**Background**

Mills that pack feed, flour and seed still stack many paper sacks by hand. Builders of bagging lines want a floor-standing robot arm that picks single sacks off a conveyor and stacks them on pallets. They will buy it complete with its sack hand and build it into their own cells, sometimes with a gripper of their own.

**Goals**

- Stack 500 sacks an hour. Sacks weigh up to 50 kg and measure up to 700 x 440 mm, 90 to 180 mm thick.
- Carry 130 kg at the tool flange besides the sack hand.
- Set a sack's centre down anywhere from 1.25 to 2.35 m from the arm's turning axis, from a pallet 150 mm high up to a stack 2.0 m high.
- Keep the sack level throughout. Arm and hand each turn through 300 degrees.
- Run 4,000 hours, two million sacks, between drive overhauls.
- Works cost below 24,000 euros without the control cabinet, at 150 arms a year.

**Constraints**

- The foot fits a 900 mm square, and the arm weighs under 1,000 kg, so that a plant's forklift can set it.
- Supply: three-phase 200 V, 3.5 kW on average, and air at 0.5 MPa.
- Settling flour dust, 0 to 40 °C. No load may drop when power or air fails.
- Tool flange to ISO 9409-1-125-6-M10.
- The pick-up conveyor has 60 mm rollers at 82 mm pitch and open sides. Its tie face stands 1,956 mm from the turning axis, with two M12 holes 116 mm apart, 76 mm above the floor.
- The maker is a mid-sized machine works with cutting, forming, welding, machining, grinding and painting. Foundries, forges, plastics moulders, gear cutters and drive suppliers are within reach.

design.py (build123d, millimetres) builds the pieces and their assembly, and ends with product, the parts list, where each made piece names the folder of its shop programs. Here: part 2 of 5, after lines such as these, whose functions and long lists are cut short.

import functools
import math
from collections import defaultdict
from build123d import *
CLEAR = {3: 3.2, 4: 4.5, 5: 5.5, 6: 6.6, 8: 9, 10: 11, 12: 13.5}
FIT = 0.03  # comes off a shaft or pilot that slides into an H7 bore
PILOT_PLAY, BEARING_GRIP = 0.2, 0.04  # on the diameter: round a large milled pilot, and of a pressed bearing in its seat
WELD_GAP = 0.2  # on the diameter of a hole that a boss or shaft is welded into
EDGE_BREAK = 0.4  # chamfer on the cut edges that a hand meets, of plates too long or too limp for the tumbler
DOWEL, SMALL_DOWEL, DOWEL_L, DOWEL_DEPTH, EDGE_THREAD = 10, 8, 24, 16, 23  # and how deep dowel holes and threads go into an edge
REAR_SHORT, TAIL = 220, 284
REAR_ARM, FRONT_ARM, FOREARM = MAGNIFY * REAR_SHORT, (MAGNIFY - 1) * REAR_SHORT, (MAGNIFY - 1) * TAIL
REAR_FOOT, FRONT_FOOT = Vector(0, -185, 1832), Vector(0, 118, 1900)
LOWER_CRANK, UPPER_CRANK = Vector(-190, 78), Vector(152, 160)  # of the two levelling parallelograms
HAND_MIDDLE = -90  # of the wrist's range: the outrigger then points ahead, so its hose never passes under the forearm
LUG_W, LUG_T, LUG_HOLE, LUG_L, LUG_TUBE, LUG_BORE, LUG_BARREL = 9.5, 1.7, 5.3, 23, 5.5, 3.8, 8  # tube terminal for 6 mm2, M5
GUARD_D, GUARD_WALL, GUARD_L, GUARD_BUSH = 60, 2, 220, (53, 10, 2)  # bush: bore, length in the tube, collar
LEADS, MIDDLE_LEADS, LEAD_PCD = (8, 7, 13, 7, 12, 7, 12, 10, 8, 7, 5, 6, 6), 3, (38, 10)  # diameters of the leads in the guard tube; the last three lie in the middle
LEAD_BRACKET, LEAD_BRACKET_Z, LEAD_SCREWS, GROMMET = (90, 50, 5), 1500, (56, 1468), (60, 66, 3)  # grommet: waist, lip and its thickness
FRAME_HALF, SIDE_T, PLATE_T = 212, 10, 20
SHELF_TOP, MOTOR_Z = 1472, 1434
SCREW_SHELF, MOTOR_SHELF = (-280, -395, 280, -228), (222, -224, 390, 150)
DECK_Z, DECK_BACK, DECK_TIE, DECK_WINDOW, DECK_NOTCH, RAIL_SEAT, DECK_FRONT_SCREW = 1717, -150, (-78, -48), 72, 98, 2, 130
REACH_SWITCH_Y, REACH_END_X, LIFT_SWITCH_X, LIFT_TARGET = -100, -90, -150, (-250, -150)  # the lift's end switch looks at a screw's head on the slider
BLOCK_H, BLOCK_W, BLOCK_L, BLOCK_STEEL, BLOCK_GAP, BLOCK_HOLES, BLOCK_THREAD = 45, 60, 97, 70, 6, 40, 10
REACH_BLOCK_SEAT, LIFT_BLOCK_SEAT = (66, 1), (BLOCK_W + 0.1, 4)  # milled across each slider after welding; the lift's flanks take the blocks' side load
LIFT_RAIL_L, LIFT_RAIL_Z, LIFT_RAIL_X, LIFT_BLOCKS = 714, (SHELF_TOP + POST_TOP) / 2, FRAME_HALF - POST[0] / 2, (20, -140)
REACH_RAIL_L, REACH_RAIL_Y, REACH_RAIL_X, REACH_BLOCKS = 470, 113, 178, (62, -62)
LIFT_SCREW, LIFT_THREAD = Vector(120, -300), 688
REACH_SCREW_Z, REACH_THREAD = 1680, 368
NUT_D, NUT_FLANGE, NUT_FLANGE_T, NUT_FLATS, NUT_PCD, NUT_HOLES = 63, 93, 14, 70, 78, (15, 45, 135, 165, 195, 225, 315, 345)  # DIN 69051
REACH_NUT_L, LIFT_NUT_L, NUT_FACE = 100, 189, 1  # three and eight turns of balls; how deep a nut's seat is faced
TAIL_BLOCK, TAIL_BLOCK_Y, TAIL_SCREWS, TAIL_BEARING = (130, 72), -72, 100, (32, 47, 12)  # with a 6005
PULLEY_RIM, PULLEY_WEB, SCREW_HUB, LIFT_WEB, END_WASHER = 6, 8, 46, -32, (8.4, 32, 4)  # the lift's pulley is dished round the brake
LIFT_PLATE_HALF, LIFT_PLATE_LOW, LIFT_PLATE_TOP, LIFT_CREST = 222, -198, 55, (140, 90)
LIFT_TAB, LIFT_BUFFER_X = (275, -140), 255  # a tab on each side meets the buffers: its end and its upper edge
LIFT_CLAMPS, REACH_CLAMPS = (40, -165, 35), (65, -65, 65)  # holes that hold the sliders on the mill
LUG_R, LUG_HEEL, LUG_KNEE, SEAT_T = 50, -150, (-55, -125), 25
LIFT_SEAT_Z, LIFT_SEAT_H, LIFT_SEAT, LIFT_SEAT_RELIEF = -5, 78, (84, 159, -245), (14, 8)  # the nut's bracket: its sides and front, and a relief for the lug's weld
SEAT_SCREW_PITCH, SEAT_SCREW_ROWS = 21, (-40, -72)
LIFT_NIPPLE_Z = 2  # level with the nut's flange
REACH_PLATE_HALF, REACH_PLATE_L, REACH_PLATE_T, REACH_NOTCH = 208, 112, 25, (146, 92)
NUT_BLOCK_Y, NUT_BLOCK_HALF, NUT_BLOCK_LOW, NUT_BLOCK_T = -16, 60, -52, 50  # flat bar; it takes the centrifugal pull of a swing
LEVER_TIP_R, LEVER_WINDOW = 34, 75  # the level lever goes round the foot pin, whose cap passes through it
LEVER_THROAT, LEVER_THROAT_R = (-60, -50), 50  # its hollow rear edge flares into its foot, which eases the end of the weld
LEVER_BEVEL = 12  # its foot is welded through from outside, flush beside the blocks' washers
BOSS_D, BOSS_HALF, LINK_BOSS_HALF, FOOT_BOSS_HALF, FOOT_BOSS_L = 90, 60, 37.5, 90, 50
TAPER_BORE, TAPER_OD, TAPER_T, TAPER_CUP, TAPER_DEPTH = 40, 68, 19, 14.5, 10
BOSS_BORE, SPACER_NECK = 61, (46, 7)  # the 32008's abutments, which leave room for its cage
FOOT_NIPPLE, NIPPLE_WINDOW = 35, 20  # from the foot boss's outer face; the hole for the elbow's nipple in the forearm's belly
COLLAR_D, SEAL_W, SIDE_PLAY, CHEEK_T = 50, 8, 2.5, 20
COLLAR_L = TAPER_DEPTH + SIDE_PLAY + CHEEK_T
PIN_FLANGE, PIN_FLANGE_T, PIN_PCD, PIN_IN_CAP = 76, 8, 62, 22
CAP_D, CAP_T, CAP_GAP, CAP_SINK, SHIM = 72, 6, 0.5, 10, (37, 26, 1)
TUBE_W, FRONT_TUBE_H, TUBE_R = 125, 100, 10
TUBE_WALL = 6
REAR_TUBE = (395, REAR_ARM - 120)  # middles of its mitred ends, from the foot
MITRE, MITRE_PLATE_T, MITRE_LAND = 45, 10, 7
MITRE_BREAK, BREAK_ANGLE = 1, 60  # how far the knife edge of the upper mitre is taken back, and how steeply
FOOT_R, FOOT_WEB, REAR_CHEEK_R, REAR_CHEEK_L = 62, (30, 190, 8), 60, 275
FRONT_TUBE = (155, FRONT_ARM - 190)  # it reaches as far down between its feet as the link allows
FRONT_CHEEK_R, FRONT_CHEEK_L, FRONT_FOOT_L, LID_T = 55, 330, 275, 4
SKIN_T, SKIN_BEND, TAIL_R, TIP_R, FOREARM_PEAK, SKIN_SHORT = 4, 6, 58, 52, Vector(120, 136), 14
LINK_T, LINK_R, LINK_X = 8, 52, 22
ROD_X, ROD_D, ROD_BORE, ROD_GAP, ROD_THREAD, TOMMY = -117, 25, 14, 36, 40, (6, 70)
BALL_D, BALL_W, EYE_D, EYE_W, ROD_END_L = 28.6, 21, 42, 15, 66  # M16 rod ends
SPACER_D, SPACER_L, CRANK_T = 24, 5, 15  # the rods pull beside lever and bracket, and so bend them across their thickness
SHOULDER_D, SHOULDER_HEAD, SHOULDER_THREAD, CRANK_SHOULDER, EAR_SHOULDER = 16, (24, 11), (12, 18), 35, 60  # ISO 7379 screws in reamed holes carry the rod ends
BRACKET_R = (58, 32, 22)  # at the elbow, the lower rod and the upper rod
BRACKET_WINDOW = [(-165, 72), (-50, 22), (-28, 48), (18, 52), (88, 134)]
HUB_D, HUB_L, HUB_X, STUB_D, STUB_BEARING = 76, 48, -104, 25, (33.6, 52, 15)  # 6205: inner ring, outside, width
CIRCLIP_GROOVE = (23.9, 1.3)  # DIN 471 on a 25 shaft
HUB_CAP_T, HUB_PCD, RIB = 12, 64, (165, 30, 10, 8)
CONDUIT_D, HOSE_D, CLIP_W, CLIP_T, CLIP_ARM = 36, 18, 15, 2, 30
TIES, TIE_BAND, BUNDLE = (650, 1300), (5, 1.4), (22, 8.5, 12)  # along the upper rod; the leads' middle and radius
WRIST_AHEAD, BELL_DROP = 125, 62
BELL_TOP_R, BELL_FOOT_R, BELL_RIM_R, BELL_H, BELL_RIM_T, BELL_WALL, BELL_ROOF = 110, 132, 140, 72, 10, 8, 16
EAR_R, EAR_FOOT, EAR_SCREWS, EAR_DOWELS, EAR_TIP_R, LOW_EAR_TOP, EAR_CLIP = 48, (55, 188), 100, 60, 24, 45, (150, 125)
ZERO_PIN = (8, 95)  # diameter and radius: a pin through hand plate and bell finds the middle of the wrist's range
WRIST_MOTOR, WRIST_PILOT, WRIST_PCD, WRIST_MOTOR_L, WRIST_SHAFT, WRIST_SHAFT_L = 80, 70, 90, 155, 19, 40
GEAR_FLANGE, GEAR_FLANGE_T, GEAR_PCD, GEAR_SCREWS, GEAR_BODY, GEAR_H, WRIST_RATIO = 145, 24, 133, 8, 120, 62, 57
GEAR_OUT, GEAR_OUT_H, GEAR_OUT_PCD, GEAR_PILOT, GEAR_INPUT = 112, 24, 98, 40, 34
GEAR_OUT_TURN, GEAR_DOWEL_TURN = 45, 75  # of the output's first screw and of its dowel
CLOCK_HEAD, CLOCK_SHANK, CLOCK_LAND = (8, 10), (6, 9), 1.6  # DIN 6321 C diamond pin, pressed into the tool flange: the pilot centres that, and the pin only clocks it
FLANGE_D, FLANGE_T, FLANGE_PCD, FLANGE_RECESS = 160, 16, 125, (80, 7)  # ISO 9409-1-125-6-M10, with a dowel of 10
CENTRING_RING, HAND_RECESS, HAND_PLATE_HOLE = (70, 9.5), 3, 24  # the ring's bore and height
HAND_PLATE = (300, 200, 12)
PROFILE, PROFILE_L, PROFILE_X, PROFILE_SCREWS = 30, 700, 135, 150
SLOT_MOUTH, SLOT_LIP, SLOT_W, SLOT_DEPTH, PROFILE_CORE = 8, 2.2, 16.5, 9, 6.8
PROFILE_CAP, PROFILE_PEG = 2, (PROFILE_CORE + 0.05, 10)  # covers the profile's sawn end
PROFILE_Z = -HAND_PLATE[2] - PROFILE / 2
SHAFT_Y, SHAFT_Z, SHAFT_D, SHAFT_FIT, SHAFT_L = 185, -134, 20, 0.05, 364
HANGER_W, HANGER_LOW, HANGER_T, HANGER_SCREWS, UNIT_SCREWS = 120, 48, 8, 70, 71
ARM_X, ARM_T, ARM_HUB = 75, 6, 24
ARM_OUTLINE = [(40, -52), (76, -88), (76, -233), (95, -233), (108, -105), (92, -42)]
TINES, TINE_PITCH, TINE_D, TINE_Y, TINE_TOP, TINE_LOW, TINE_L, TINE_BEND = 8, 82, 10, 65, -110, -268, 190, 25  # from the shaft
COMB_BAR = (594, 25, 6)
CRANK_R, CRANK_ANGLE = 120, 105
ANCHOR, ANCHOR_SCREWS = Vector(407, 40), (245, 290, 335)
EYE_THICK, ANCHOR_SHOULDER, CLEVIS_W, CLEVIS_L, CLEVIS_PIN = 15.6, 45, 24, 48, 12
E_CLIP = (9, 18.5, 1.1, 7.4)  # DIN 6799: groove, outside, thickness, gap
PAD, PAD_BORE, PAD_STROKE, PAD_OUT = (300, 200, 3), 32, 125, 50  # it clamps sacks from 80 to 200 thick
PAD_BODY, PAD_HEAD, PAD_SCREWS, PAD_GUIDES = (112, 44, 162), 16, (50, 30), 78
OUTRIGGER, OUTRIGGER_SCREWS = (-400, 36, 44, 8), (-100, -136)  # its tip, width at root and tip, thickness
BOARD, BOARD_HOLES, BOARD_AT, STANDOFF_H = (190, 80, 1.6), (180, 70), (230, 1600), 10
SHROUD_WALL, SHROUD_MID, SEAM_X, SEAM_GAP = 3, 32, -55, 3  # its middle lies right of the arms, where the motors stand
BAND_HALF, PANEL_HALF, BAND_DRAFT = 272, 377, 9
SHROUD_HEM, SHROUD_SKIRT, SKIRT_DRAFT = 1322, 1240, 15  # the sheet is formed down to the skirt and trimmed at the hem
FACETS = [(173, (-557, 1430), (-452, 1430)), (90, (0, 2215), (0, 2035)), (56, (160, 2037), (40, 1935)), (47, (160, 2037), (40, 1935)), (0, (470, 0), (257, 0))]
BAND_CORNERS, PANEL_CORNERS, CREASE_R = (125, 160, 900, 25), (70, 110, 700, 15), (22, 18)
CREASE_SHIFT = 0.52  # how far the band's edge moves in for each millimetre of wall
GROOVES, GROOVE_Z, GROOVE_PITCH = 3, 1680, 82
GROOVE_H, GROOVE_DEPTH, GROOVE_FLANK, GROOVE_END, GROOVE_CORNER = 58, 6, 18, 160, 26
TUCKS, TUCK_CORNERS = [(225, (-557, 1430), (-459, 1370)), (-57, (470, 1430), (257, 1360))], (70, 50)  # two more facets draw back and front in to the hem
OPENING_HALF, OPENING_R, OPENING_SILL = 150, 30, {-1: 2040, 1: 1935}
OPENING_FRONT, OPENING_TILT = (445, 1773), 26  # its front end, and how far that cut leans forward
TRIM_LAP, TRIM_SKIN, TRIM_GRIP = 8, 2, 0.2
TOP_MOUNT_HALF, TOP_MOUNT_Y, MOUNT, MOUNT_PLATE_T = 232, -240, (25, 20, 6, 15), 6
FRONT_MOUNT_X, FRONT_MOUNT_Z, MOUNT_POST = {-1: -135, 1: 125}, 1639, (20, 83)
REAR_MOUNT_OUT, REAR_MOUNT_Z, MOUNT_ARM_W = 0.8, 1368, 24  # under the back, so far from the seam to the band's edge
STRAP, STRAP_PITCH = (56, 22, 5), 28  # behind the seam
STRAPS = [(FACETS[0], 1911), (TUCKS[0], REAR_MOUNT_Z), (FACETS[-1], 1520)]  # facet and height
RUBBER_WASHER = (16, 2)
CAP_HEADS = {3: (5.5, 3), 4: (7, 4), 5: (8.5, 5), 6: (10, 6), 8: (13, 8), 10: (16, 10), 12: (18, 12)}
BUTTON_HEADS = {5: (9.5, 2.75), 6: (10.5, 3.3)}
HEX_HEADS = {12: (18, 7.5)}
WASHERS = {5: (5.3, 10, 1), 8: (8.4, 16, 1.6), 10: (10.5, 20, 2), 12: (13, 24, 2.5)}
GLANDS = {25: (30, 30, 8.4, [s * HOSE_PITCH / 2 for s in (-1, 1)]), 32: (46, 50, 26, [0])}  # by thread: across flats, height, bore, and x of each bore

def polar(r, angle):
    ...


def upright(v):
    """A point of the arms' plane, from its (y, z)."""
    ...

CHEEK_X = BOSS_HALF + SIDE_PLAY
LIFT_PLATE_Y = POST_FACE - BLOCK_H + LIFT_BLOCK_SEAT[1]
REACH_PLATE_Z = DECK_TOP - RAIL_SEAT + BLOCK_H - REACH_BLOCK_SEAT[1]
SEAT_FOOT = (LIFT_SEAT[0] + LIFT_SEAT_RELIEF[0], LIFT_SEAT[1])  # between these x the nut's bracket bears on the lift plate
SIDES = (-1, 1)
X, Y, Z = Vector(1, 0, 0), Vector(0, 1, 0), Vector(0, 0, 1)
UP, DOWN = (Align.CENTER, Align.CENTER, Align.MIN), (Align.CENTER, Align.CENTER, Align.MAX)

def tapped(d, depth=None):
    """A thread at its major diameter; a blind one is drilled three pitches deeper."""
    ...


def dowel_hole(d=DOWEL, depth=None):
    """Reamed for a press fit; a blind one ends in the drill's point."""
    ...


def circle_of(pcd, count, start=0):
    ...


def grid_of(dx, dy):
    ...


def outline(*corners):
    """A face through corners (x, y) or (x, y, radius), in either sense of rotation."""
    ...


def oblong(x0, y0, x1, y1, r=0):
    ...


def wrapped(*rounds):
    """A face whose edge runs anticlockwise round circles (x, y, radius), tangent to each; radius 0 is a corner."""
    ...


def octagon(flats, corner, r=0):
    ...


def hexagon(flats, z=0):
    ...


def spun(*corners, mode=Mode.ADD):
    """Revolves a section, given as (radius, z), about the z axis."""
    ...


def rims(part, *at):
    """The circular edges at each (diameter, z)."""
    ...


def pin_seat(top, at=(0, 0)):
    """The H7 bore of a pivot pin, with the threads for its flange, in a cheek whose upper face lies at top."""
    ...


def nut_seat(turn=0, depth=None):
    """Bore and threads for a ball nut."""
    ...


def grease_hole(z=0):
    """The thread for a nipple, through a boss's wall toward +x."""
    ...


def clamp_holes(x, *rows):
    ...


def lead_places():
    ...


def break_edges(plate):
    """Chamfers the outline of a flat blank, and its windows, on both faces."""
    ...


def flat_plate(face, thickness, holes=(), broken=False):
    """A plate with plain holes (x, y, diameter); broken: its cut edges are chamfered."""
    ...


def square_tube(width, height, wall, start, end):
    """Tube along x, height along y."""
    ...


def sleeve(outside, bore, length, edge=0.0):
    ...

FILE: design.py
def make_mount_post():
    d, length = MOUNT_POST
    with BuildPart() as post:
        Cylinder(d / 2, length, align=UP)
        chamfer(post.edges().filter_by(GeomType.CIRCLE), 1)
        with Locations(Plane.XY.offset(length), Plane.YX):
            tapped(MOUNT[2], 16)
    return post.part


def make_mount_arm():
    """In (y, z) from the top of the screw shelf's rear edge, down to a rubber mount under the shroud's back."""
    seat = rear_mount(1)
    tip, out = Vector(seat.origin.Y - SCREW_SHELF[1], seat.origin.Z - SHELF_TOP), Vector(seat.z_dir.Y, seat.z_dir.Z)
    low, high = (tip + out.rotate(Axis.Z, turn) * MOUNT_ARM_W / 2 for turn in (90, -90))
    with BuildPart() as arm:
        extrude(outline((0, 0), (high.X - high.Y, 0, 10), (high.X, high.Y), (low.X, low.Y), (0, -SEAT_T)), PLATE_T)
        with Locations(Plane(tip + Z * PLATE_T / 2, z_dir=out)):
            tapped(MOUNT[2], 17)
    return arm.part


def tail_outline(stock=0):
    (w, h), top = TAIL_BLOCK, DECK_Z - REACH_SCREW_Z
    return outline((-w / 2, top + stock), (-w / 2, top - 35, 8), (-30, top - h, 12), (30, top - h, 12), (w / 2, top - 35, 8), (w / 2, top + stock))


def make_tail_block():
    """Carries the free end of the reach screw on a 6005 bearing, about the screw's axis. Its top is ground to bring that in line."""
    top = DECK_Z - REACH_SCREW_Z
    with BuildPart() as block:
        extrude(tail_outline(), -PLATE_T)
        CounterSinkHole(TAIL_BEARING[1] / 2, TAIL_BEARING[1] / 2 + 0.5, counter_sink_angle=90)
        with Locations(*[Plane((s * TAIL_SCREWS / 2, top, -PLATE_T / 2), z_dir=(0, 1, 0)) for s in SIDES]):
            tapped(8, 18)
    return block.part


# ---------------------------------------------------------------- Sliders


def block_screws(across, along):
    return [Vector(s * across, a) + p for s in SIDES for a in along for p in grid_of(BLOCK_HOLES, BLOCK_HOLES)]


def slider_plate(face, t, across, along, seat, clamps):
    """The guide blocks lie in two seats in its face at z = 0."""
    with BuildPart() as plate:
        extrude(face, t)
        with GridLocations(2 * across, 0, 2, 1):
            Box(seat[0], 4 * across, seat[1], align=UP, mode=Mode.SUBTRACT)
        with Locations(*block_screws(across, along)):
            Hole(CLEAR[8] / 2)
        with Locations(*clamp_holes(*clamps)):
            Hole(CLEAR[6] / 2)
    return plate.part


def seat_fixings():
    """Screws and dowels of the lift nut's bracket: x, and the height from the rear foot."""
    middle = sum(SEAT_FOOT) / 2
    return ([Vector(middle + k * SEAT_SCREW_PITCH, z) for z in SEAT_SCREW_ROWS for k in (-1, 0, 1)],
            [Vector(middle + s * SEAT_SCREW_PITCH / 2, sum(SEAT_SCREW_ROWS) / 2) for s in SIDES])


def make_lift_plate():
    """Drawn from behind, about the height of the rear foot."""
    half, (crest, high), (tab, over) = LIFT_PLATE_HALF, LIFT_CREST, LIFT_TAB
    side = [(tab, LIFT_PLATE_LOW, 3), (tab, over, 3), (half, over, 8), (half, LIFT_PLATE_TOP, 8), (crest + 12, LIFT_PLATE_TOP, 8), (crest, high, 8)]
    blank = slider_plate(outline(*side, *[(-x, y, r) for x, y, r in side[::-1]]), PLATE_T, LIFT_RAIL_X, LIFT_BLOCKS, LIFT_BLOCK_SEAT, LIFT_CLAMPS)
    screws, dowels = seat_fixings()
    with BuildPart() as plate:
        add(blank)
        extrude(oblong(SEAT_FOOT[0] - PILOT_PLAY, LIFT_PLATE_LOW, LIFT_RAIL_X, high), NUT_FACE, mode=Mode.SUBTRACT)
        with Locations(*screws):
            Hole(CLEAR[10] / 2)
        with Locations(*dowels):
            dowel_hole()
        with Locations(LIFT_TARGET):
            tapped(8)
        with Locations((LIFT_SCREW.X, LIFT_NIPPLE_Z)):
            tapped(6)
    return plate.part


def make_lift_lug():
    back = LIFT_PLATE_Y - REAR_FOOT.Y
    with BuildPart() as lug:
        extrude(wrapped((0, 0, LUG_R), (back, LIFT_CREST[1] - 12, 0), (back, LUG_HEEL, 0), (*LUG_KNEE, 0)), CHEEK_T)
        pin_seat(CHEEK_T)
    return lug.part


def make_lift_nut_seat():
    """About the nut, whose flange presses down on it."""
    left, right, foot = (x - LIFT_SCREW.X for x in (*LIFT_SEAT[:2], SEAT_FOOT[0]))
    back, front = LIFT_PLATE_Y - NUT_FACE - LIFT_SCREW.Y, LIFT_SEAT[2] - LIFT_SCREW.Y
    screws, dowels = ([Plane((p.X - LIFT_SCREW.X, back, p.Y - LIFT_SEAT_Z), z_dir=-Y) for p in places] for places in seat_fixings())
    with BuildPart() as seat:
        extrude(oblong(left, back, right, front), -LIFT_SEAT_H)
        extrude(oblong(left, back, foot, back + LIFT_SEAT_RELIEF[1]), -LIFT_SEAT_H, mode=Mode.SUBTRACT)
        nut_seat(90, 19)
        with Locations(*screws):
            tapped(10, 17)
        with Locations(*dowels):
            dowel_hole(depth=DOWEL_DEPTH)
    return seat.part


def make_reach_plate():
    notch, short = REACH_NOTCH
    quarter = [(REACH_PLATE_HALF, REACH_PLATE_L, 6), (notch, REACH_PLATE_L, 4), (notch, short, 6)]
    half = quarter + [(-x, y, r) for x, y, r in quarter[::-1]]
    return slider_plate(outline(*half, *[(-x, -y, r) for x, y, r in half]), REACH_PLATE_T, REACH_RAIL_X, REACH_BLOCKS, REACH_BLOCK_SEAT, REACH_CLAMPS)


def make_reach_lug():
    floor, foot = REACH_PLATE_Z + REACH_PLATE_T - FRONT_FOOT.Z, REACH_NOTCH[1] - 12
    with BuildPart() as lug:
        extrude(wrapped((0, 0, LUG_R), (-foot, floor, 0), (foot, floor, 0)), CHEEK_T)
        pin_seat(CHEEK_T)
    return lug.part


def make_reach_nut_block():
    top = REACH_PLATE_Z - REACH_SCREW_Z
    with BuildPart() as block:
        extrude(oblong(-NUT_BLOCK_HALF, NUT_BLOCK_LOW, NUT_BLOCK_HALF, top), -NUT_BLOCK_T)
        Hole((NUT_FLANGE + 1) / 2, NUT_FACE)
        with Locations((0, 0, -NUT_FACE)):
            nut_seat(depth=EDGE_THREAD)
    return block.part


def lever_outline():
    floor, foot = REACH_PLATE_Z + REACH_PLATE_T - FRONT_FOOT.Z, REACH_NOTCH[1] - 8
    with BuildSketch() as blank:
        add(wrapped((LOWER_CRANK.X, LOWER_CRANK.Y, LEVER_TIP_R), (*LEVER_THROAT, 0), (-foot, floor, 0), (foot, floor, 0), (0, 0, LUG_R)))
        fillet(blank.vertices().sort_by_distance(LEVER_THROAT)[0], LEVER_THROAT_R)
    return blank.face()


def make_level_lever():
    """Stands on the reach slider and anchors the lower levelling rod."""
    blank = lever_outline()
    floor = blank.bounding_box().min.Y
    with BuildPart() as lever:
        extrude(blank, CRANK_T)
        Hole(LEVER_WINDOW / 2)
        with Locations(LOWER_CRANK):
            Hole(SHOULDER_D / 2)
        with BuildSketch(Plane.YZ):
            add(outline((floor, 0), (floor + LEVER_BEVEL, 0), (floor, LEVER_BEVEL)))
        extrude(amount=REACH_PLATE_L, both=True, mode=Mode.SUBTRACT)
    return lever.part


# ---------------------------------------------------------------- Pivots


def pivot_boss(half):
    """Two bearing cups seat back to back on its shoulder, each behind a lip seal."""
    with BuildPart() as boss:
        Cylinder(BOSS_D / 2, 2 * half)
        with Locations(Plane.XY.offset(half), Plane.YX.offset(half)):
            CounterBoreHole(BOSS_BORE / 2, (TAPER_OD - BEARING_GRIP) / 2, TAPER_DEPTH + TAPER_T)
        chamfer(rims(boss, (TAPER_OD, half), (TAPER_OD, -half)), 0.8)
        grease_hole()
    return boss.part


def make_arm_boss():
    return pivot_boss(BOSS_HALF)


def make_link_boss():
    return pivot_boss(LINK_BOSS_HALF)


def make_foot_boss():
    """One bearing between two lip seals; the inner one runs on the foot's spacer."""
    seat = (TAPER_OD - BEARING_GRIP) / 2
    with BuildPart() as boss:
        Cylinder(BOSS_D / 2, FOOT_BOSS_L, align=DOWN)
        CounterBoreHole(BOSS_BORE / 2, seat, TAPER_DEPTH + TAPER_T)
        with Locations(Plane.YX.offset(FOOT_BOSS_L)):
            Hole(seat, SEAL_W)
        chamfer(rims(boss, (TAPER_OD, 0), (TAPER_OD, -FOOT_BOSS_L)), 0.8)
        grease_hole(-FOOT_NIPPLE)
    return boss.part


def pin_length(half):
    return COLLAR_L + 2 * (half - TAPER_DEPTH) + PIN_IN_CAP


def stub_lengths():
    """From the elbow pin's seating face to the stub's shoulder, its circlip groove and its end."""
    shoulder = -HUB_X - CHEEK_X - CHEEK_T
    return shoulder, shoulder + HUB_L, shoulder + HUB_L + 5


def pivot_pin(half, stub=False):
    """Its flange is screwed to one cheek; its collar carries a seal and backs the first bearing."""
    length = pin_length(half)
    with BuildPart() as pin:
        Cylinder(PIN_FLANGE / 2, PIN_FLANGE_T, align=UP)
        Cylinder((COLLAR_D - FIT) / 2, COLLAR_L, align=DOWN)
        Cylinder((TAPER_BORE - FIT) / 2, length, align=DOWN)
        chamfer(rims(pin, (PIN_FLANGE, PIN_FLANGE_T), (COLLAR_D, -COLLAR_L), (TAPER_BORE, -length)), 1)
        with Locations(Plane.YX.offset(length)):
            tapped(10, 22)
        with Locations(*circle_of(PIN_PCD, 4, 45)):
            Hole(CLEAR[6] / 2)
        if stub:
            shoulder, groove, end = stub_lengths()
            Cylinder(16, shoulder, align=UP)
            Cylinder(STUB_D / 2, end, align=UP)
            chamfer(rims(pin, (STUB_D, end)), 1)
            with BuildSketch(Plane.XY.offset(groove)):
                Circle(STUB_D)
                Circle(CIRCLIP_GROOVE[0] / 2, mode=Mode.SUBTRACT)
            extrude(amount=CIRCLIP_GROOVE[1], mode=Mode.SUBTRACT)
    return pin.part


def make_arm_pin():
    return pivot_pin(BOSS_HALF)


def make_link_pin():
    return pivot_pin(LINK_BOSS_HALF)


def make_foot_pin():
    return pivot_pin(FOOT_BOSS_HALF)


def make_elbow_pin():
    return pivot_pin(BOSS_HALF, stub=True)


def make_pivot_cap():
    """Slides in the other cheek and over the pin's end; its screw draws it onto a shim, which sets the bearings' preload."""
    top = CAP_GAP + CAP_T
    with BuildPart() as cap:
        with Locations((0, 0, CAP_GAP)):
            Cylinder(CAP_D / 2, CAP_T, align=UP)
            Cylinder((COLLAR_D - FIT) / 2, COLLAR_L + CAP_GAP, align=DOWN)
        with Locations((0, 0, top)):
            CounterBoreHole(CLEAR[10] / 2, 9, CAP_SINK)
        with Locations(Plane.YX.offset(COLLAR_L)):
            Hole(TAPER_BORE / 2, PIN_IN_CAP + SHIM[2])
        chamfer(rims(cap, (CAP_D, top)), 1.5)
        chamfer(rims(cap, (COLLAR_D, -COLLAR_L), (TAPER_BORE, -COLLAR_L)), 0.6)
    return cap.part


def make_foot_spacer():
    """Faced to suit, so that one screw preloads the link's bearings and the front arm's alike."""
    length, (neck, free) = FOOT_BOSS_HALF - TAPER_T - LINK_BOSS_HALF, SPACER_NECK
    with BuildPart() as spacer:
        Cylinder((COLLAR_D - FIT) / 2, length - free, align=UP)
        Cylinder(neck / 2, length, align=UP)
        Hole((TAPER_BORE + 0.1) / 2)
        chamfer(rims(spacer, (COLLAR_D, 0), (COLLAR_D, length - free), (neck, length), (TAPER_BORE + 0.1, 0), (TAPER_BORE + 0.1, length)), 0.5)
    return spacer.part


# ---------------------------------------------------------------- Arms: x runs along each from its first pivot, z across


def mitre_tip():
    return Vector(REAR_TUBE[1] + TUBE_W / 2 * math.tan(math.radians(MITRE)), TUBE_W / 2)


def make_rear_tube():
    start, end = REAR_TUBE
    stock = square_tube(TUBE_W, TUBE_W, TUBE_WALL, start - TUBE_W, end + TUBE_W)
    with BuildPart() as tube:
        add(stock)
        split(bisect_by=Plane((start, 0, 0), z_dir=polar(1, MITRE)))
        split(bisect_by=Plane((end, 0, 0), z_dir=polar(1, 180 - MITRE)))
        split(bisect_by=Plane(mitre_tip() - X * MITRE_BREAK, z_dir=polar(1, 270 - BREAK_ANGLE)))
    return tube.part


def make_mitre_plate():
    long, wide = TUBE_W / math.cos(math.radians(MITRE)) / 2 + MITRE_LAND, TUBE_W / 2 + MITRE_LAND
    return flat_plate(oblong(-long, -wide, long, wide, TUBE_R), MITRE_PLATE_T)


def make_mitre_lid():
    long, wide = TUBE_W / math.cos(math.radians(MITRE)) / 2 - 2, TUBE_W / 2 - 2
    return flat_plate(oblong(-long, -wide, long, wide, TUBE_R - 2), LID_T)


def make_rear_foot():
    end, lean = REAR_TUBE[0] - MITRE_PLATE_T / math.cos(math.radians(MITRE)), FOOT_R * math.tan(math.radians(MITRE))
    with BuildPart() as foot:
        extrude(wrapped((0, 0, FOOT_R), (end + lean, -FOOT_R, 0), (end - lean, FOOT_R, 0)), CHEEK_T)
        break_edges(foot)
        Hole((BOSS_D + WELD_GAP) / 2)
        pin_seat(CHEEK_T, (REAR_SHORT, 0))
    return foot.part


def make_foot_web():
    half = LINK_BOSS_HALF + SIDE_PLAY
    return flat_plate(oblong(FOOT_WEB[0], -half, FOOT_WEB[1], half), FOOT_WEB[2])


def cheek(radius, length):
    with BuildPart() as plate:
        extrude(wrapped((0, 0, radius), (8 - length, radius - 8, 8), (8 - length, 8 - radius, 8)), CHEEK_T)
        break_edges(plate)
        pin_seat(CHEEK_T)
    return plate.part


def make_rear_cheek():
    return cheek(REAR_CHEEK_R, REAR_CHEEK_L)


def make_front_cheek():
    return cheek(FRONT_CHEEK_R, FRONT_CHEEK_L)


def make_front_tube():
    return square_tube(TUBE_W, FRONT_TUBE_H, TUBE_WALL, *FRONT_TUBE)


def make_tube_lid():
    h, w = FRONT_TUBE_H / 2 - 2, TUBE_W / 2 - 2
    return flat_plate(oblong(-h, -w, h, w, TUBE_R - 2), LID_T, [(0, 0, 6)])


def make_front_foot():
    face = wrapped((0, 0, FOOT_R), (FRONT_FOOT_L - 8, 8 - FRONT_CHEEK_R, 8), (FRONT_FOOT_L - 8, FRONT_CHEEK_R - 8, 8))
    return flat_plate(face, CHEEK_T, [(0, 0, BOSS_D + WELD_GAP)], broken=True)


def make_link_plate():
    return flat_plate(wrapped((0, 0, LINK_R), (TAIL, 0, LINK_R)), LINK_T, [(x, 0, BOSS_D + WELD_GAP) for x in (0, TAIL)])


def forearm_outline():
    return wrapped((-TAIL, 0, TAIL_R), (FOREARM, 0, TIP_R), (FOREARM_PEAK.X, FOREARM_PEAK.Y - SKIN_BEND - SKIN_T, SKIN_BEND + SKIN_T))


def forearm_edges():
    """The straight runs of the side's edge, each from its start to its end: the belly, the long back and the tail's back."""
    return [(e @ 0, e @ 1) for e in sorted(forearm_outline().edges().filter_by(GeomType.LINE), key=lambda e: (e.center().Y > 0, -e.length))]


def make_forearm_side():
    return flat_plate(forearm_outline(), SKIN_T, [(x, 0, BOSS_D + WELD_GAP) for x in (-TAIL, 0, FOREARM)], broken=True)


def make_forearm_belly():
    start, end = forearm_edges()[0]
    return flat_plate(oblong(0, SKIN_T - BOSS_HALF, (end - start).length, BOSS_HALF - SKIN_T), SKIN_T, [(-start.X, 0, NIPPLE_WINDOW)])


def make_forearm_back():
    """One strip with one fold at the peak; it stops short of the tail's rounding."""
    _, (tip, before), (after, tail) = forearm_edges()
    tail += (after - tail).normalized() * SKIN_SHORT
    centre = FOREARM_PEAK - (0, SKIN_BEND + SKIN_T)
    fore, aft = ((centre - p).normalized() * SKIN_T for p in (before, after))
    with BuildPart() as back:
        with BuildSketch():
            with BuildLine():
                Polyline(before, tip, tip + fore, before + fore)
                RadiusArc(before + fore, after + aft, -SKIN_BEND)
                Polyline(after + aft, tail + aft, tail, after)
                RadiusArc(after, before, SKIN_BEND + SKIN_T)
            make_face()
        extrude(amount=BOSS_HALF - SKIN_T, both=True)
        across = back.edges().filter_by(Axis.Z).sort_by(Axis.X)
        chamfer(across[:2] + across[-2:], EDGE_BREAK)
    return back.part


# ---------------------------------------------------------------- Levelling gear


def make_elbow_bracket():
    pins = (UPPER_CRANK, LOWER_CRANK)
    with BuildPart() as bracket:
        with BuildSketch():
            add(wrapped((0, 0, BRACKET_R[0]), (UPPER_CRANK.X, UPPER_CRANK.Y, BRACKET_R[2]), (LOWER_CRANK.X, LOWER_CRANK.Y, BRACKET_R[1])))
            add(outline(*[(*p, 10) for p in BRACKET_WINDOW]), mode=Mode.SUBTRACT)
        extrude(amount=CRANK_T)
        break_edges(bracket)
        Hole((HUB_D + WELD_GAP) / 2)
        with Locations(*pins):
            Hole(SHOULDER_D / 2)
    return bracket.part


def make_bracket_hub():
    _, bore, width = STUB_BEARING
    with BuildPart() as hub:
        Cylinder(HUB_D / 2, HUB_L, align=UP)
        with Locations(Plane.XY.offset(HUB_L), Plane.YX):
            CounterBoreHole(bore / 2 - 3, (bore - BEARING_GRIP) / 2, width)
        chamfer(rims(hub, (bore, 0), (bore, HUB_L)), 0.6)
        with Locations((0, 0, HUB_L)), Locations(*circle_of(HUB_PCD, 4)):
            tapped(5, 10)
    return hub.part


def make_bracket_rib():
    length, root, tip, t = RIB
    return flat_plate(outline((HUB_D / 2, 0), (length, 0), (length, tip, 4), (HUB_D / 2, root)), t)


def make_hub_cap():
    with BuildPart() as cap:
        Cylinder(HUB_D / 2, HUB_CAP_T, align=UP)
        chamfer(rims(cap, (HUB_D, HUB_CAP_T)), 1)
        with Locations(Plane.YX):
            Hole(23, 6)
        with Locations((0, 0, HUB_CAP_T)):
            tapped(6)
            with Locations(*circle_of(HUB_PCD, 4)):
                Hole(CLEAR[5] / 2)
    return cap.part


def level_rod(centres):
    """Its far end has a left-hand thread, so that a bar through its cross hole sets its length."""
    length = centres - 2 * ROD_GAP
    with BuildPart() as rod:
        Cylinder(ROD_D / 2, length, align=UP)
        Hole(ROD_BORE / 2)
        with Locations(Plane.XY.offset(length), Plane.YX):
            Hole(8, ROD_THREAD)
        with Locations(Plane((0, 0, length - TOMMY[1]), z_dir=X)):
            Hole(TOMMY[0] / 2)
    return rod.part


def make_lower_rod():
    return level_rod(FRONT_ARM)


def make_upper_rod():
    return level_rod(FOREARM)


def make_rod_spacer():
    return sleeve(SPACER_D, 16.5, SPACER_L, 0.3)


def make_wrist_spacer():
    return sleeve(SPACER_D, 16.5, -ROD_X - BALL_W / 2 - CHEEK_X - CHEEK_T, 0.3)


# ---------------------------------------------------------------- Wrist


def ear_screws():
    return grid_of(2 * CHEEK_X + CHEEK_T, EAR_SCREWS)


def ear_dowels():
    return grid_of(2 * CHEEK_X + CHEEK_T, EAR_DOWELS)


def bell_section():
    """The bell's wall as (radius, z, corner radius)."""
    inside_top, inside_foot = BELL_TOP_R - BELL_WALL + 4, BELL_FOOT_R - BELL_WALL + 2
    return [(0, 0), (BELL_TOP_R, 0), (BELL_FOOT_R, BELL_RIM_T - BELL_H, 4), (BELL_RIM_R, BELL_RIM_T - BELL_H, 3), (BELL_RIM_R + 0.5, -BELL_H),
            (inside_foot, -BELL_H), (inside_top, -BELL_ROOF, 5), (0, -BELL_ROOF)]

def make_wrist_bell():
    with BuildPart() as bell:
        spun(*bell_section())
        Hole(WRIST_PILOT / 2)
        with Locations(*circle_of(WRIST_PCD, 4, 45), *circle_of(GEAR_PCD, GEAR_SCREWS, 180 / GEAR_SCREWS)):
            tapped(6)
        with Locations(*ear_screws()):
            Hole(CLEAR[10] / 2)
        with Locations(*ear_dowels()):
            dowel_hole(SMALL_DOWEL)
        with Locations(polar(ZERO_PIN[1], HAND_MIDDLE)):
            Hole(ZERO_PIN[0] / 2)
    return bell.part


def ear_outline(high, stock=0):
    tip = UPPER_CRANK.Y if high else LOW_EAR_TOP - EAR_TIP_R
    return wrapped((0, 0, EAR_R), *[(x, -BELL_DROP - stock, 0) for x in EAR_FOOT], (UPPER_CRANK.X, tip, EAR_TIP_R))


def wrist_ear(high):
    """The feet of a pair are ground together, and dowelled to the bell with a mandrel through both bores."""
    with BuildPart() as ear:
        extrude(ear_outline(high), CHEEK_T)
        pin_seat(CHEEK_T)
        with Locations(*[Plane((WRIST_AHEAD + s * EAR_SCREWS / 2, -BELL_DROP, CHEEK_T / 2), z_dir=(0, -1, 0)) for s in SIDES]):
            tapped(10, 22)
        with Locations(*[Plane((WRIST_AHEAD + s * EAR_DOWELS / 2, -BELL_DROP, CHEEK_T / 2), z_dir=-Y) for s in SIDES]):
            dowel_hole(SMALL_DOWEL, DOWEL_DEPTH)
    return ear.part


def make_high_ear():
    blank = wrist_ear(high=True)
    with BuildPart() as ear:
        add(blank)
        with Locations(UPPER_CRANK + (0, 0, CHEEK_T)):
            Hole(SHOULDER_D / 2)
        with Locations((*EAR_CLIP, CHEEK_T)):  # for the clip of the hand's hose
            tapped(6)
    return ear.part


def make_low_ear():
    return wrist_ear(high=False)


def make_tool_flange():
    """z runs down from the reducer's output to the tool's face."""
    with BuildPart() as flange:
        Cylinder(FLANGE_D / 2, FLANGE_T, align=UP)
        Cylinder((GEAR_PILOT - FIT) / 2, 4, align=DOWN)
        with Locations((0, 0, FLANGE_T)):
            Hole(FLANGE_RECESS[0] / 2, FLANGE_RECESS[1])
            chamfer(rims(flange, (FLANGE_D, FLANGE_T), (FLANGE_RECESS[0], FLANGE_T), (GEAR_PILOT, -4)), 0.6)
            with Locations(*circle_of(FLANGE_PCD, 6, 30)):
                tapped(10)
            with Locations(*circle_of(GEAR_OUT_PCD, 6, GEAR_OUT_TURN)):
                CounterBoreHole(CLEAR[8] / 2, 7, 9)
            with Locations(polar(FLANGE_PCD / 2, 0)):
                Hole(DOWEL / 2)
            with Locations(polar(GEAR_OUT_PCD / 2, GEAR_DOWEL_TURN)):
                dowel_hole(CLOCK_SHANK[0])
    return flange.part


# ---------------------------------------------------------------- Hand


def make_centring_ring():
    return sleeve(FLANGE_RECESS[0] - 2 * FIT, *CENTRING_RING, 0.5)


def make_hand_plate():
    w, l, t = HAND_PLATE
    with BuildPart() as plate:
        extrude(oblong(-w / 2, -l / 2, w / 2, l / 2, 12), -t)
        CounterBoreHole(HAND_PLATE_HOLE / 2, FLANGE_RECESS[0] / 2, HAND_RECESS)
        with Locations(*circle_of(FLANGE_PCD, 6, 30)):
            Hole(CLEAR[10] / 2)
        with Locations(polar(FLANGE_PCD / 2, 0)):
            dowel_hole()
        with Locations((ZERO_PIN[1], 0)):
            Hole(ZERO_PIN[0] / 2)
        with Locations(*grid_of(2 * PROFILE_X, PROFILE_SCREWS), *grid_of(*PAD_SCREWS)):
            Hole(CLEAR[6] / 2)
        with Locations(*[(x, 0) for x in OUTRIGGER_SCREWS]):
            tapped(6)
    return plate.part


def profile_section():
    """30 x 30 aluminium profile with four slots of 8."""
    face, lip, floor = PROFILE / 2, PROFILE / 2 - SLOT_LIP, PROFILE / 2 - SLOT_DEPTH
    slot = [(face, SLOT_MOUTH / 2), (lip, SLOT_MOUTH / 2), (lip, SLOT_W / 2), (lip - 2.8, SLOT_W / 2), (floor, SLOT_MOUTH / 2)]
    side = [(x, -y) for x, y in slot] + slot[::-1] + [(face, face - 1), (face - 1, face)]
    return [tuple(Vector(p).rotate(Axis.Z, turn))[:2] for turn in (0, 90, 180, 270) for p in side]


def make_hand_rail():
    with BuildPart() as rail:
        extrude(outline(*profile_section()), PROFILE_L / 2, both=True)
        Hole(PROFILE_CORE / 2)
    return rail.part


def make_hanger():
    """About the fork's shaft."""
    top = -HAND_PLATE[2] - SHAFT_Z
    with BuildPart() as hanger:
        extrude(oblong(-HANGER_W / 2, -HANGER_LOW, HANGER_W / 2, top, 8), HANGER_T)
        Hole(SHAFT_D / 2 + 2)
        with GridLocations(UNIT_SCREWS, 0, 2, 1):
            tapped(8)
        with Locations((0, PROFILE_Z - SHAFT_Z)), GridLocations(HANGER_SCREWS, 0, 2, 1):
            Hole(CLEAR[6] / 2)
    return hanger.part


def make_anchor_plate():
    """About the cylinder's rear eye."""
    screws = [(y - ANCHOR.X, PROFILE_Z - ANCHOR.Y) for y in ANCHOR_SCREWS]
    with BuildPart() as plate:
        extrude(wrapped((0, 0, 20), (*screws[0], 14), (screws[-1][0] + 12, screws[-1][1], 14)), HANGER_T)
        tapped(SHOULDER_THREAD[0])
        with Locations(*screws):
            Hole(CLEAR[6] / 2)
    return plate.part


def make_anchor_spacer():
    return sleeve(SPACER_D, SHOULDER_D + 0.2, PROFILE_X - PROFILE / 2 - HANGER_T - ARM_X - 8, 0.3)


def make_fork_shaft():
    with BuildPart() as shaft:
        Cylinder((SHAFT_D - SHAFT_FIT) / 2, SHAFT_L)
        chamfer(shaft.edges().filter_by(GeomType.CIRCLE), 1)
    return shaft.part


def fork_arm(crank):
    """About the fork's shaft; it reaches round the sack's edge to both bars of the comb."""
    pin = polar(CRANK_R, CRANK_ANGLE)
    with BuildPart() as arm:
        with BuildSketch():
            add(wrapped((0, 0, ARM_HUB), *[(*p, 0) for p in ARM_OUTLINE]))
            if crank:
                add(wrapped((0, 0, ARM_HUB), (pin.X, pin.Y, CLEVIS_PIN)))
        extrude(amount=ARM_T)
        if crank:
            break_edges(arm)
            with Locations(pin):
                Hole(CLEVIS_PIN / 2 + 0.1)
        Hole((SHAFT_D + WELD_GAP) / 2)
    return arm.part


def make_fork_arm():
    return fork_arm(False)


def make_fork_lever():
    return fork_arm(True)


def make_comb_bar():
    length, width, t = COMB_BAR
    return flat_plate(oblong(-length / 2, -width / 2, length / 2, width / 2, 2), t, broken=True)


def make_tine():
    """From its upper end down, then in under the sack, toward -y."""
    drop = TINE_TOP - TINE_LOW
    with BuildPart() as tine:
        with BuildLine(Plane.YZ) as path:
            FilletPolyline((0, 0), (0, -drop), (-TINE_L, -drop), radius=TINE_BEND)
        with BuildSketch():
            Circle(TINE_D / 2)
        sweep(path=path.wire())
    return tine.part


def make_top_pad():
    w, l, t = PAD
    return flat_plate(oblong(-w / 2, -l / 2, w / 2, l / 2, 30), t, [(p.X, p.Y, CLEAR[6]) for p in grid_of(*PAD_SCREWS)])


def make_outrigger():
    tip, root, width, t = OUTRIGGER
    with BuildPart() as bar:
        extrude(wrapped((OUTRIGGER_SCREWS[0], 0, root / 2), (tip, 0, width / 2)), t)
        break_edges(bar)
        with Locations((tip, 0, t)):
            tapped(25)
        with Locations(*[(x, 0) for x in OUTRIGGER_SCREWS]):
            Hole(CLEAR[6] / 2)
    return bar.part


def make_junction_board():
    w, h, t = BOARD
    return flat_plate(oblong(-w / 2, -h / 2, w / 2, h / 2), t, [(p.X, p.Y, CLEAR[3]) for p in grid_of(*BOARD_HOLES)])


# ---------------------------------------------------------------- Shroud


def ruled(sections):
    """A ruled loft whose flat facets are true planes."""
    faces = Solid.make_loft([s.wire() for s in sections], True).faces()
    flat = lambda f: f.is_planar and len(f.edges()) == 4 and all(e.length - (e @ 0 - e @ 1).length < 1e-6 for e in f.edges())
    return Solid(Shell([Face(Wire([Edge.make_line(e @ 0, e @ 1) for e in f.edges()])) if flat(f) else f for f in faces])).fix()


def crossings(lines):
    """Where each line (unit normal, distance) meets the next."""
    return [Vector(c * m.Y - d * n.Y, d * n.X - c * m.X) / n.cross(m).Z for (n, c), (m, d) in zip(lines, lines[1:])]


def shroud_stations(side, inset=0):
    """x of the seam, the band's edge and the panel."""
    return [SEAM_X, SHROUD_MID + side * (BAND_HALF - CREASE_SHIFT * inset), SHROUD_MID + side * (PANEL_HALF - inset)]


def facet_lines(station, inset=0, facets=FACETS):
    lines = []
    for angle, on_band, on_panel in facets:
        normal = polar(1, angle)
        band, panel = normal.dot(Vector(on_band)), normal.dot(Vector(on_panel))
        slope = (band - panel) / (PANEL_HALF - BAND_HALF)
        lines.append((normal, (band + BAND_DRAFT - inset, band - inset, panel - inset * (math.hypot(1, slope) - slope))[station]))
    return lines


def shroud_section(x, station, inset):
    skirt = (polar(1, -90), -SHROUD_SKIRT - station * SKIRT_DRAFT)
    corners = crossings([skirt, *facet_lines(station, inset, [TUCKS[0], *FACETS, TUCKS[1]]), skirt])
    band, panel = ((tuck, *others, tuck) for tuck, others in zip(TUCK_CORNERS, (BAND_CORNERS, PANEL_CORNERS)))
    radii = ([r + BAND_DRAFT - inset for r in band], [r - inset for r in band], [r - inset / 3 for r in panel])[station]
    with BuildSketch(Plane.YZ.offset(x)) as section:
        Polygon(*corners[::-1], align=None)
        for corner, r in zip(corners[1:], radii):
            fillet(section.vertices().sort_by_distance(corner)[0], r)
    return section.sketch


def shroud_plan(side, z, inset=0):
    """A half in plan at height z: from the seam at the back, round the panel, to the seam at the front."""
    back, front = ([Vector(x, (line[1] - z * line[0].Y) / line[0].X) for station, x in enumerate(shroud_stations(side)) for line in [facet_lines(station)[k]]] for k in (0, -1))
    points = back + front[::-1]
    normals = [Vector(b.Y - a.Y, a.X - b.X).normalized() * side for a, b in zip(points, points[1:])]
    seam = (Vector(1, 0), SEAM_X)
    return crossings([seam, *[(n, n.dot(p) - inset) for n, p in zip(normals, points)], seam])


def groove_shift(inset):
    """How much wider a groove is on a skin that lies further in."""
    return inset * math.tan(math.atan2(GROOVE_DEPTH, GROOVE_FLANK) / 2)


def groove_section(side, z, depth, inset):
    plan = shroud_plan(side, z, depth + inset)
    ramp = GROOVE_FLANK / GROOVE_DEPTH
    end, far = SHROUD_MID + side * (GROOVE_END - groove_shift(inset) + ramp * depth), SHROUD_MID + side * (PANEL_HALF + 50)
    back, front = (a + (b - a) * ((end - a.X) / (b.X - a.X)) for a, b in ((plan[0], plan[1]), (plan[5], plan[4])))
    outline = [back + (-side * ramp * 12, -12), back, *plan[1:5], front, front + (-side * ramp * 12, 12), (far, front.Y + 12), (far, back.Y - 12)]
    with BuildSketch(Plane.XY.offset(z)) as section:
        Polygon(*outline[::-side], align=None)
        fillet([section.vertices().sort_by_distance(corner)[0] for corner in plan[1:5]], GROOVE_CORNER - inset - depth / 2)
    return section.sketch


def shroud_hull(side, inset, stations=3):
    """The plain solid of one half, inset from its outer skin; with two stations, its band alone."""
    return ruled([shroud_section(x, station, inset) for station, x in enumerate(shroud_stations(side, inset)[:stations])])


@functools.cache
def shroud_body(side, inset):
    """The hull with its creases rounded, and its grooves."""
    half, lead = GROOVE_H / 2 + groove_shift(inset), GROOVE_FLANK / 2
    flanks = ((-half - lead, -GROOVE_DEPTH / 2), (GROOVE_FLANK - half, GROOVE_DEPTH), (half - GROOVE_FLANK, GROOVE_DEPTH), (half + lead, -GROOVE_DEPTH / 2))
    grooves = [ruled([groove_section(side, GROOVE_Z - k * GROOVE_PITCH + dz, depth, inset) for dz, depth in flanks]) for k in range(GROOVES)]
    hull = shroud_hull(side, inset)
    with BuildPart() as body:
        add(hull)
        for x, r in zip(shroud_stations(side, inset)[1:], CREASE_R):
            fillet([e for e in body.edges() if all(abs((e @ t).X - x) < 0.01 for t in (0, 1)) and (e @ 0.5).Z > SHROUD_SKIRT + 2 * SKIRT_DRAFT + 1], r - inset)
        add(grooves, mode=Mode.SUBTRACT)
    return body.part


def opening_plane():
    """At the opening's front end; z is the cutter's axis there."""
    return Plane((0, *OPENING_FRONT), x_dir=(1, 0, 0), z_dir=upright(polar(1, 90 - OPENING_TILT)))


def shroud_opening(side, grow=0):
    """What is cut out of a half for the arms: a slot over the top, and down the back to the sill."""
    x, sill, beyond = side * (OPENING_HALF + grow), OPENING_SILL[side] - grow, SEAM_X - side * 50
    with BuildPart() as opening:
        with BuildSketch(Plane.XZ) as back:
            Polygon(*[(beyond, sill), (x, sill), (x, 2300), (beyond, 2300)][::side], align=None)
            fillet(back.vertices().sort_by_distance((x, sill, 0))[0], OPENING_R + grow)
        extrude(amount=600)
        with BuildSketch(opening_plane().offset(-25)) as top:
            Polygon(*[(beyond, -680), (x, -680), (x, grow), (beyond, grow)][::side], align=None)
            fillet(top.vertices().sort_by_distance((x, grow, 0))[0], OPENING_R + grow)
        extrude(amount=350)
    return opening.part


def on_band(side, x, facet):
    """How far a facet's outer skin lies along its normal at x."""
    seam, edge, _ = shroud_stations(side)
    return facet_lines(1, 0, [facet])[0][1] + BAND_DRAFT * (edge - x) / (edge - seam)


def skin_plane(side, x, facet, z):
    """On a facet's outer skin at x and the height z: x runs across the seam, z outward."""
    normal = polar(1, facet[0])
    return Plane((x, (on_band(side, x, facet) - z * normal.Y) / normal.X, z), x_dir=X, z_dir=upright(normal))


def seam_planes():
    """Where the straps bridge the seam."""
    return [skin_plane(1, SEAM_X, facet, z) for facet, z in STRAPS]


def rear_skin(side):
    return skin_plane(side, SEAM_X + REAR_MOUNT_OUT * (shroud_stations(side)[1] - SEAM_X), TUCKS[0], REAR_MOUNT_Z)


def rear_mount(side):
    """The seat of the rubber mount under the back."""
    return rear_skin(side).offset(-SHROUD_WALL - MOUNT[1])


def band_slope(side):
    """How steeply the band falls from the seam, which is the draft of that half."""
    return math.degrees(math.atan2(BAND_DRAFT, BAND_HALF + side * (SHROUD_MID - SEAM_X)))


def beside_seam(side):
    """On the outer skin at the strap's screw, in the seam's plane."""
    return Rot(0, side * band_slope(side), 0) * Pos(side * STRAP_PITCH / 2, 0, 0)


def shroud_fixings(side):
    """By thread, planes on the outer skin: at the screws into the three mounts, and at those beside the seam."""
    top_x = SHROUD_MID + side * TOP_MOUNT_HALF
    mounts = [Plane((top_x, TOP_MOUNT_Y, on_band(side, top_x, FACETS[1]))), skin_plane(side, FRONT_MOUNT_X[side], FACETS[-1], FRONT_MOUNT_Z), rear_skin(side)]
    return {MOUNT[2]: mounts, 5: [Plane(seam.location * beside_seam(side)) for seam in seam_planes()]}


def shroud_half(side):
    outer, inner, opening = shroud_body(side, 0), shroud_body(side, SHROUD_WALL), shroud_opening(side)
    holes = [Solid.make_cylinder(CLEAR[d] / 2, 12, plane.offset(-9)) for d, planes in shroud_fixings(side).items() for plane in planes]
    with BuildPart() as half:
        add(outer)
        add(inner, mode=Mode.SUBTRACT)
        split(bisect_by=Plane.XY.offset(SHROUD_HEM))
        split(bisect_by=Plane((SEAM_X + side * SEAM_GAP / 2, 0, 0), z_dir=(side, 0, 0)))
        add([opening, *holes], mode=Mode.SUBTRACT)
    return half.part


def make_left_shroud():
    return shroud_half(-1)


def make_right_shroud():
    return shroud_half(1)


def edge_trim(side):
    """Rubber channel, pushed onto the rim of the opening."""
    outside, skin, lining, inside = (shroud_hull(side, inset, 2) for inset in (-TRIM_SKIN, TRIM_GRIP, SHROUD_WALL - TRIM_GRIP, SHROUD_WALL + TRIM_SKIN))
    lap, rim, clear = (shroud_opening(side, grow) for grow in (TRIM_LAP, 0, -TRIM_SKIN))
    with BuildPart() as panel:
        add(skin)
        add([lining, rim], mode=Mode.SUBTRACT)
    with BuildPart() as trim:
        add(outside)
        add(lap, mode=Mode.INTERSECT)
        add([inside, clear], mode=Mode.SUBTRACT)
        add(panel.part, mode=Mode.SUBTRACT)
        split(bisect_by=Plane((SEAM_X + side * SEAM_GAP / 2, 0, 0), z_dir=(side, 0, 0)))
    return trim.part


def make_seam_strap():
    """Lies behind both halves, and is folded a little to their draft."""
    length, width, t = STRAP
    ends = [[polar(s * length / 2, -s * band_slope(s)) + polar(depth, -90 - s * band_slope(s)) for s in SIDES] for depth in (SHROUD_WALL, SHROUD_WALL + t)]
    with BuildPart() as strap:
        extrude(Plane.XZ * outline(tuple(ends[0][0])[:2], (0, -SHROUD_WALL, 2 * t), tuple(ends[0][1])[:2], tuple(ends[1][1])[:2], (0, -SHROUD_WALL - t, t), tuple(ends[1][0])[:2]), width / 2, both=True)
        with Locations(*[beside_seam(s) for s in SIDES]):
            tapped(5)
    return strap.part


# ---------------------------------------------------------------- Standard parts


def shank(d, length):
    spun((0, 0), (d / 2, 0), (d / 2, 0.5 - length), (d / 2 - 0.5, -length), (0, -length))


def make_cap_screw(d, length):
    head, height = CAP_HEADS[d]
    with BuildPart() as screw:
        spun((0, 0), (head / 2, 0), (head / 2, 0.9 * height), (0.45 * head, height), (0, height))
        extrude(hexagon(0.8 * d, height), -0.55 * height, mode=Mode.SUBTRACT)
        shank(d, length)
    return screw.part


def make_button_screw(d, length):
    head, height = BUTTON_HEADS[d]
    with BuildPart() as screw:
        spun((0, 0), (head / 2, 0), (head / 2, 0.15 * height), (0.42 * head, 0.5 * height), (0.23 * head, height), (0, height))
        extrude(hexagon(0.6 * d, height), -0.6 * height, mode=Mode.SUBTRACT)
        shank(d, length)
    return screw.part


def make_hex_bolt(d, length):
    with BuildPart() as bolt:
        extrude(hexagon(HEX_HEADS[d][0]), HEX_HEADS[d][1])
        shank(d, length)
    return bolt.part


def make_set_screw(d, length):
    with BuildPart() as screw:
        shank(d, length)
        extrude(hexagon(d / 2), -0.4 * d, mode=Mode.SUBTRACT)
    return screw.part


def make_nut(d, sizes):
    return flat_plate(hexagon(sizes[d][0]), sizes[d][1], [(0, 0, d)])


def make_washer(d):
    bore, outside, t = WASHERS[d]
    return sleeve(outside, bore, t)


def make_rubber_washer():
    return sleeve(RUBBER_WASHER[0], 6.2, RUBBER_WASHER[1])


def make_shim():
    return sleeve(*SHIM)


def make_guard_bush():
    """Its collar lies on the tube's end, at z = 0."""
    (bore, length, collar), plug = GUARD_BUSH, GUARD_D / 2 - GUARD_WALL + TRIM_GRIP
    with BuildPart() as bush:
        spun((bore / 2, -length), (plug, -length), (plug, 0), (GUARD_D / 2, 0), (GUARD_D / 2, collar), (bore / 2, collar, 1.5))
    return bush.part


def make_lead_grommet():
    """Grips each lead in a hole of its own."""
    # Slits lead to the holes, and are left out
    (waist, lip, t), sheet = GROMMET, LEAD_BRACKET[2]
    r = waist / 2 + TRIM_GRIP
    with BuildPart() as grommet:
        spun((0, t), (lip / 2, t), (lip / 2, 0), (r, 0), (r, -sheet), (r + 1, -sheet), (r - 1, -sheet - t), (0, -sheet - t))
        for at, d in zip(lead_places(), LEADS):
            with Locations(at):
                Hole(d / 2)
    return grommet.part


def make_earth_lug():
    """About its screw; the lead leaves toward +x."""
    end = LUG_L - LUG_W / 2
    with BuildPart() as lug:
        with BuildSketch():
            Circle(LUG_W / 2)
            with Locations((LUG_W / 4, 0)):
                Rectangle(LUG_W / 2 + 0.2, LUG_W)
            Circle(LUG_HOLE / 2, mode=Mode.SUBTRACT)
        extrude(amount=LUG_T)
        with BuildSketch(Plane.YZ.offset(LUG_W / 2)), Locations((0, LUG_T / 2)):
            RectangleRounded(LUG_W, LUG_T, 0.2 * LUG_T)
        with BuildSketch(Plane.YZ.offset(end - LUG_BARREL)), Locations((0, LUG_TUBE / 2)):
            RectangleRounded(LUG_TUBE, LUG_TUBE, LUG_TUBE / 2 - 0.02)
        loft()
        for d, mode in ((LUG_TUBE, Mode.ADD), (LUG_BORE, Mode.SUBTRACT)):
            with BuildSketch(Plane.YZ.offset(end - LUG_BARREL)), Locations((0, LUG_TUBE / 2)):
                Circle(d / 2)
            extrude(amount=LUG_BARREL, mode=mode)
        with Locations((end - LUG_BARREL + 1.3, 0, LUG_TUBE)):
            Cylinder(0.8, LUG_TUBE, mode=Mode.SUBTRACT)
    return lug.part


def make_cable_tie():
    """Round the rod, which runs along z, and the leads that lie on it."""
    (width, t), (x, y, r) = TIE_BAND, BUNDLE
    with BuildPart() as tie:
        with BuildSketch():
            add(wrapped((0, 0, ROD_D / 2 + t), (x, y, r + t)))
            add(wrapped((0, 0, ROD_D / 2), (x, y, r)), mode=Mode.SUBTRACT)
        extrude(amount=width / 2, both=True)
        with Locations((-ROD_D / 2 - 3, 0)):
            Box(5, 7, width + 3)
    return tie.part


def make_dowel(d):
    with BuildPart() as dowel:
        Cylinder(d / 2, DOWEL_L, align=UP)
        chamfer(dowel.edges().filter_by(GeomType.CIRCLE), d / 10)
    return dowel.part


def make_diamond_pin():
    """Its head stands on z = 0, and bears on two lands toward +y and -y."""
    (head, height), (d, length) = CLOCK_HEAD, CLOCK_SHANK
    r = (head - FIT) / 2
    with BuildPart() as pin:
        spun((0, 0), (r, 0), (r, height - 2), (r - 0.6, height), (0, height))
        flank = [(CLOCK_LAND / 2, -r), (r, 0), (CLOCK_LAND / 2, r)]
        extrude(outline(*flank, *[(-x, y) for x, y in flank[::-1]]), height, mode=Mode.INTERSECT)
        shank(d, length)
    return pin.part


def make_end_washer():
    bore, outside, t = END_WASHER
    return sleeve(outside, bore, t)


def clip_ring(groove, outside, t, gap):
    with BuildPart() as clip:
        with BuildSketch():
            Circle(outside / 2)
            Circle(groove / 2, mode=Mode.SUBTRACT)
            Rectangle(gap, outside, align=(Align.CENTER, Align.MAX), mode=Mode.SUBTRACT)
        extrude(amount=t)
    return clip.part


def make_circlip():
    return clip_ring(CIRCLIP_GROOVE[0], 30, 1.2, 4.2)


def make_e_clip():
    return clip_ring(*E_CLIP)


def make_clevis_pin():
    r, neck, groove, past = (CLEVIS_PIN - FIT) / 2, E_CLIP[0] / 2, CLEVIS_W + 0.1, CLEVIS_W + E_CLIP[2] + 0.15
    with BuildPart() as pin:
        spun((0, 3), (r + 2, 3), (r + 2, 0), (r, 0), (r, -groove), (neck, -groove), (neck, -past), (r, -past), (r, -past - 2), (r - 1, -past - 3), (0, -past - 3))
    return pin.part


def make_shoulder_screw(length):
    """Its shoulder ends on z = 0."""
    r, (head, height) = (SHOULDER_D - FIT) / 2, SHOULDER_HEAD
    with BuildPart() as screw:
        spun((0, 0), (r - 0.3, 0), (r, 0.3), (r, length), (head / 2, length), (head / 2, length + height), (0, length + height))
        extrude(hexagon(8, length + height), -6, mode=Mode.SUBTRACT)
        shank(*SHOULDER_THREAD)
    return screw.part


def make_slot_nut():
    """Its shoulders lie on z = 0, under the lips of the slot."""
    half = [(SLOT_MOUTH / 2 - 0.1, 1.5), (SLOT_MOUTH / 2 - 0.1, 0), (SLOT_W / 2 - 0.3, 0), (SLOT_W / 2 - 0.3, -2.7), (SLOT_MOUTH / 2 + 0.4, -6)]
    with BuildPart() as nut:
        extrude(Plane.YZ * outline(*half, *[(-y, z) for y, z in half[::-1]]), 8, both=True)
        Hole(3)
    return nut.part


def make_profile_cap():
    """Lies on the profile's end, at z = 0."""
    # Its peg has crush ribs, which are left out
    with BuildPart() as cap:
        extrude(octagon(PROFILE, 1), PROFILE_CAP)
        chamfer(cap.edges().group_by(Axis.Z)[-1], 0.5)
        shank(*PROFILE_PEG)
    return cap.part


def make_standoff():
    with BuildPart() as standoff:
        extrude(hexagon(5.5), STANDOFF_H)
        shank(3, 6)
        with Locations((0, 0, STANDOFF_H)):
            Hole(1.5, 6)
    return standoff.part


def make_grease_nipple():
    with BuildPart() as nipple:
        extrude(hexagon(7), 3)
        spun((0, 3), (3, 3), (2.4, 4.4), (2.4, 5.8), (3.2, 6.8), (3.2, 7.9), (1.6, 10.5), (0, 10.5))
        shank(6, 5.5)
    return nipple.part


def make_gland(d):
    flats, height, bore, places = GLANDS[d]
    with BuildPart() as gland:
        extrude(hexagon(flats), 7)
        spun((0, 7), (0.48 * flats, 7), (0.48 * flats, height, 4), (0, height))
        shank(d, 9)
        with Locations(*[(x, 0) for x in places]):
            Hole(bore / 2)
    return gland.part


def make_p_clip(d):
    """Round z; its tab runs off toward +x, flush with the ring's -y side."""
    # The tab is two leaves, which the screw draws together; they are drawn as one
    back = -d / 2 - CLIP_T
    with BuildPart() as clip:
        with BuildSketch():
            Circle(d / 2 + CLIP_T)
            with Locations((0, back)):
                Rectangle(CLIP_ARM + 8, 2 * CLIP_T, align=(Align.MIN, Align.MIN))
            Circle(d / 2, mode=Mode.SUBTRACT)
        extrude(amount=CLIP_W / 2, both=True)
        with Locations(Plane((CLIP_ARM, back + 2 * CLIP_T, 0), z_dir=(0, 1, 0))):
            Hole(CLEAR[6] / 2)
    return clip.part


def make_buffer(d, height, stud, length):
    with BuildPart() as buffer:
        Cylinder(d / 2, height, align=UP)
        shank(stud, length)
    return buffer.part


def make_rubber_mount():
    blank = make_buffer(*MOUNT)
    with BuildPart() as mount:
        add(blank)
        with Locations((0, 0, MOUNT[1])):
            Hole(MOUNT[2] / 2, 8)
    return mount.part


# ---------------------------------------------------------------- Bearings and guides
# Balls, rollers, cages and the spherical seats of the flanged units are drawn as part of the rings


def make_taper_cup():
    with BuildPart() as cup:
        spun((28.2, 0), (TAPER_OD / 2 - 1, 0), (TAPER_OD / 2, 1), (TAPER_OD / 2, TAPER_CUP), (31.8, TAPER_CUP))
    return cup.part
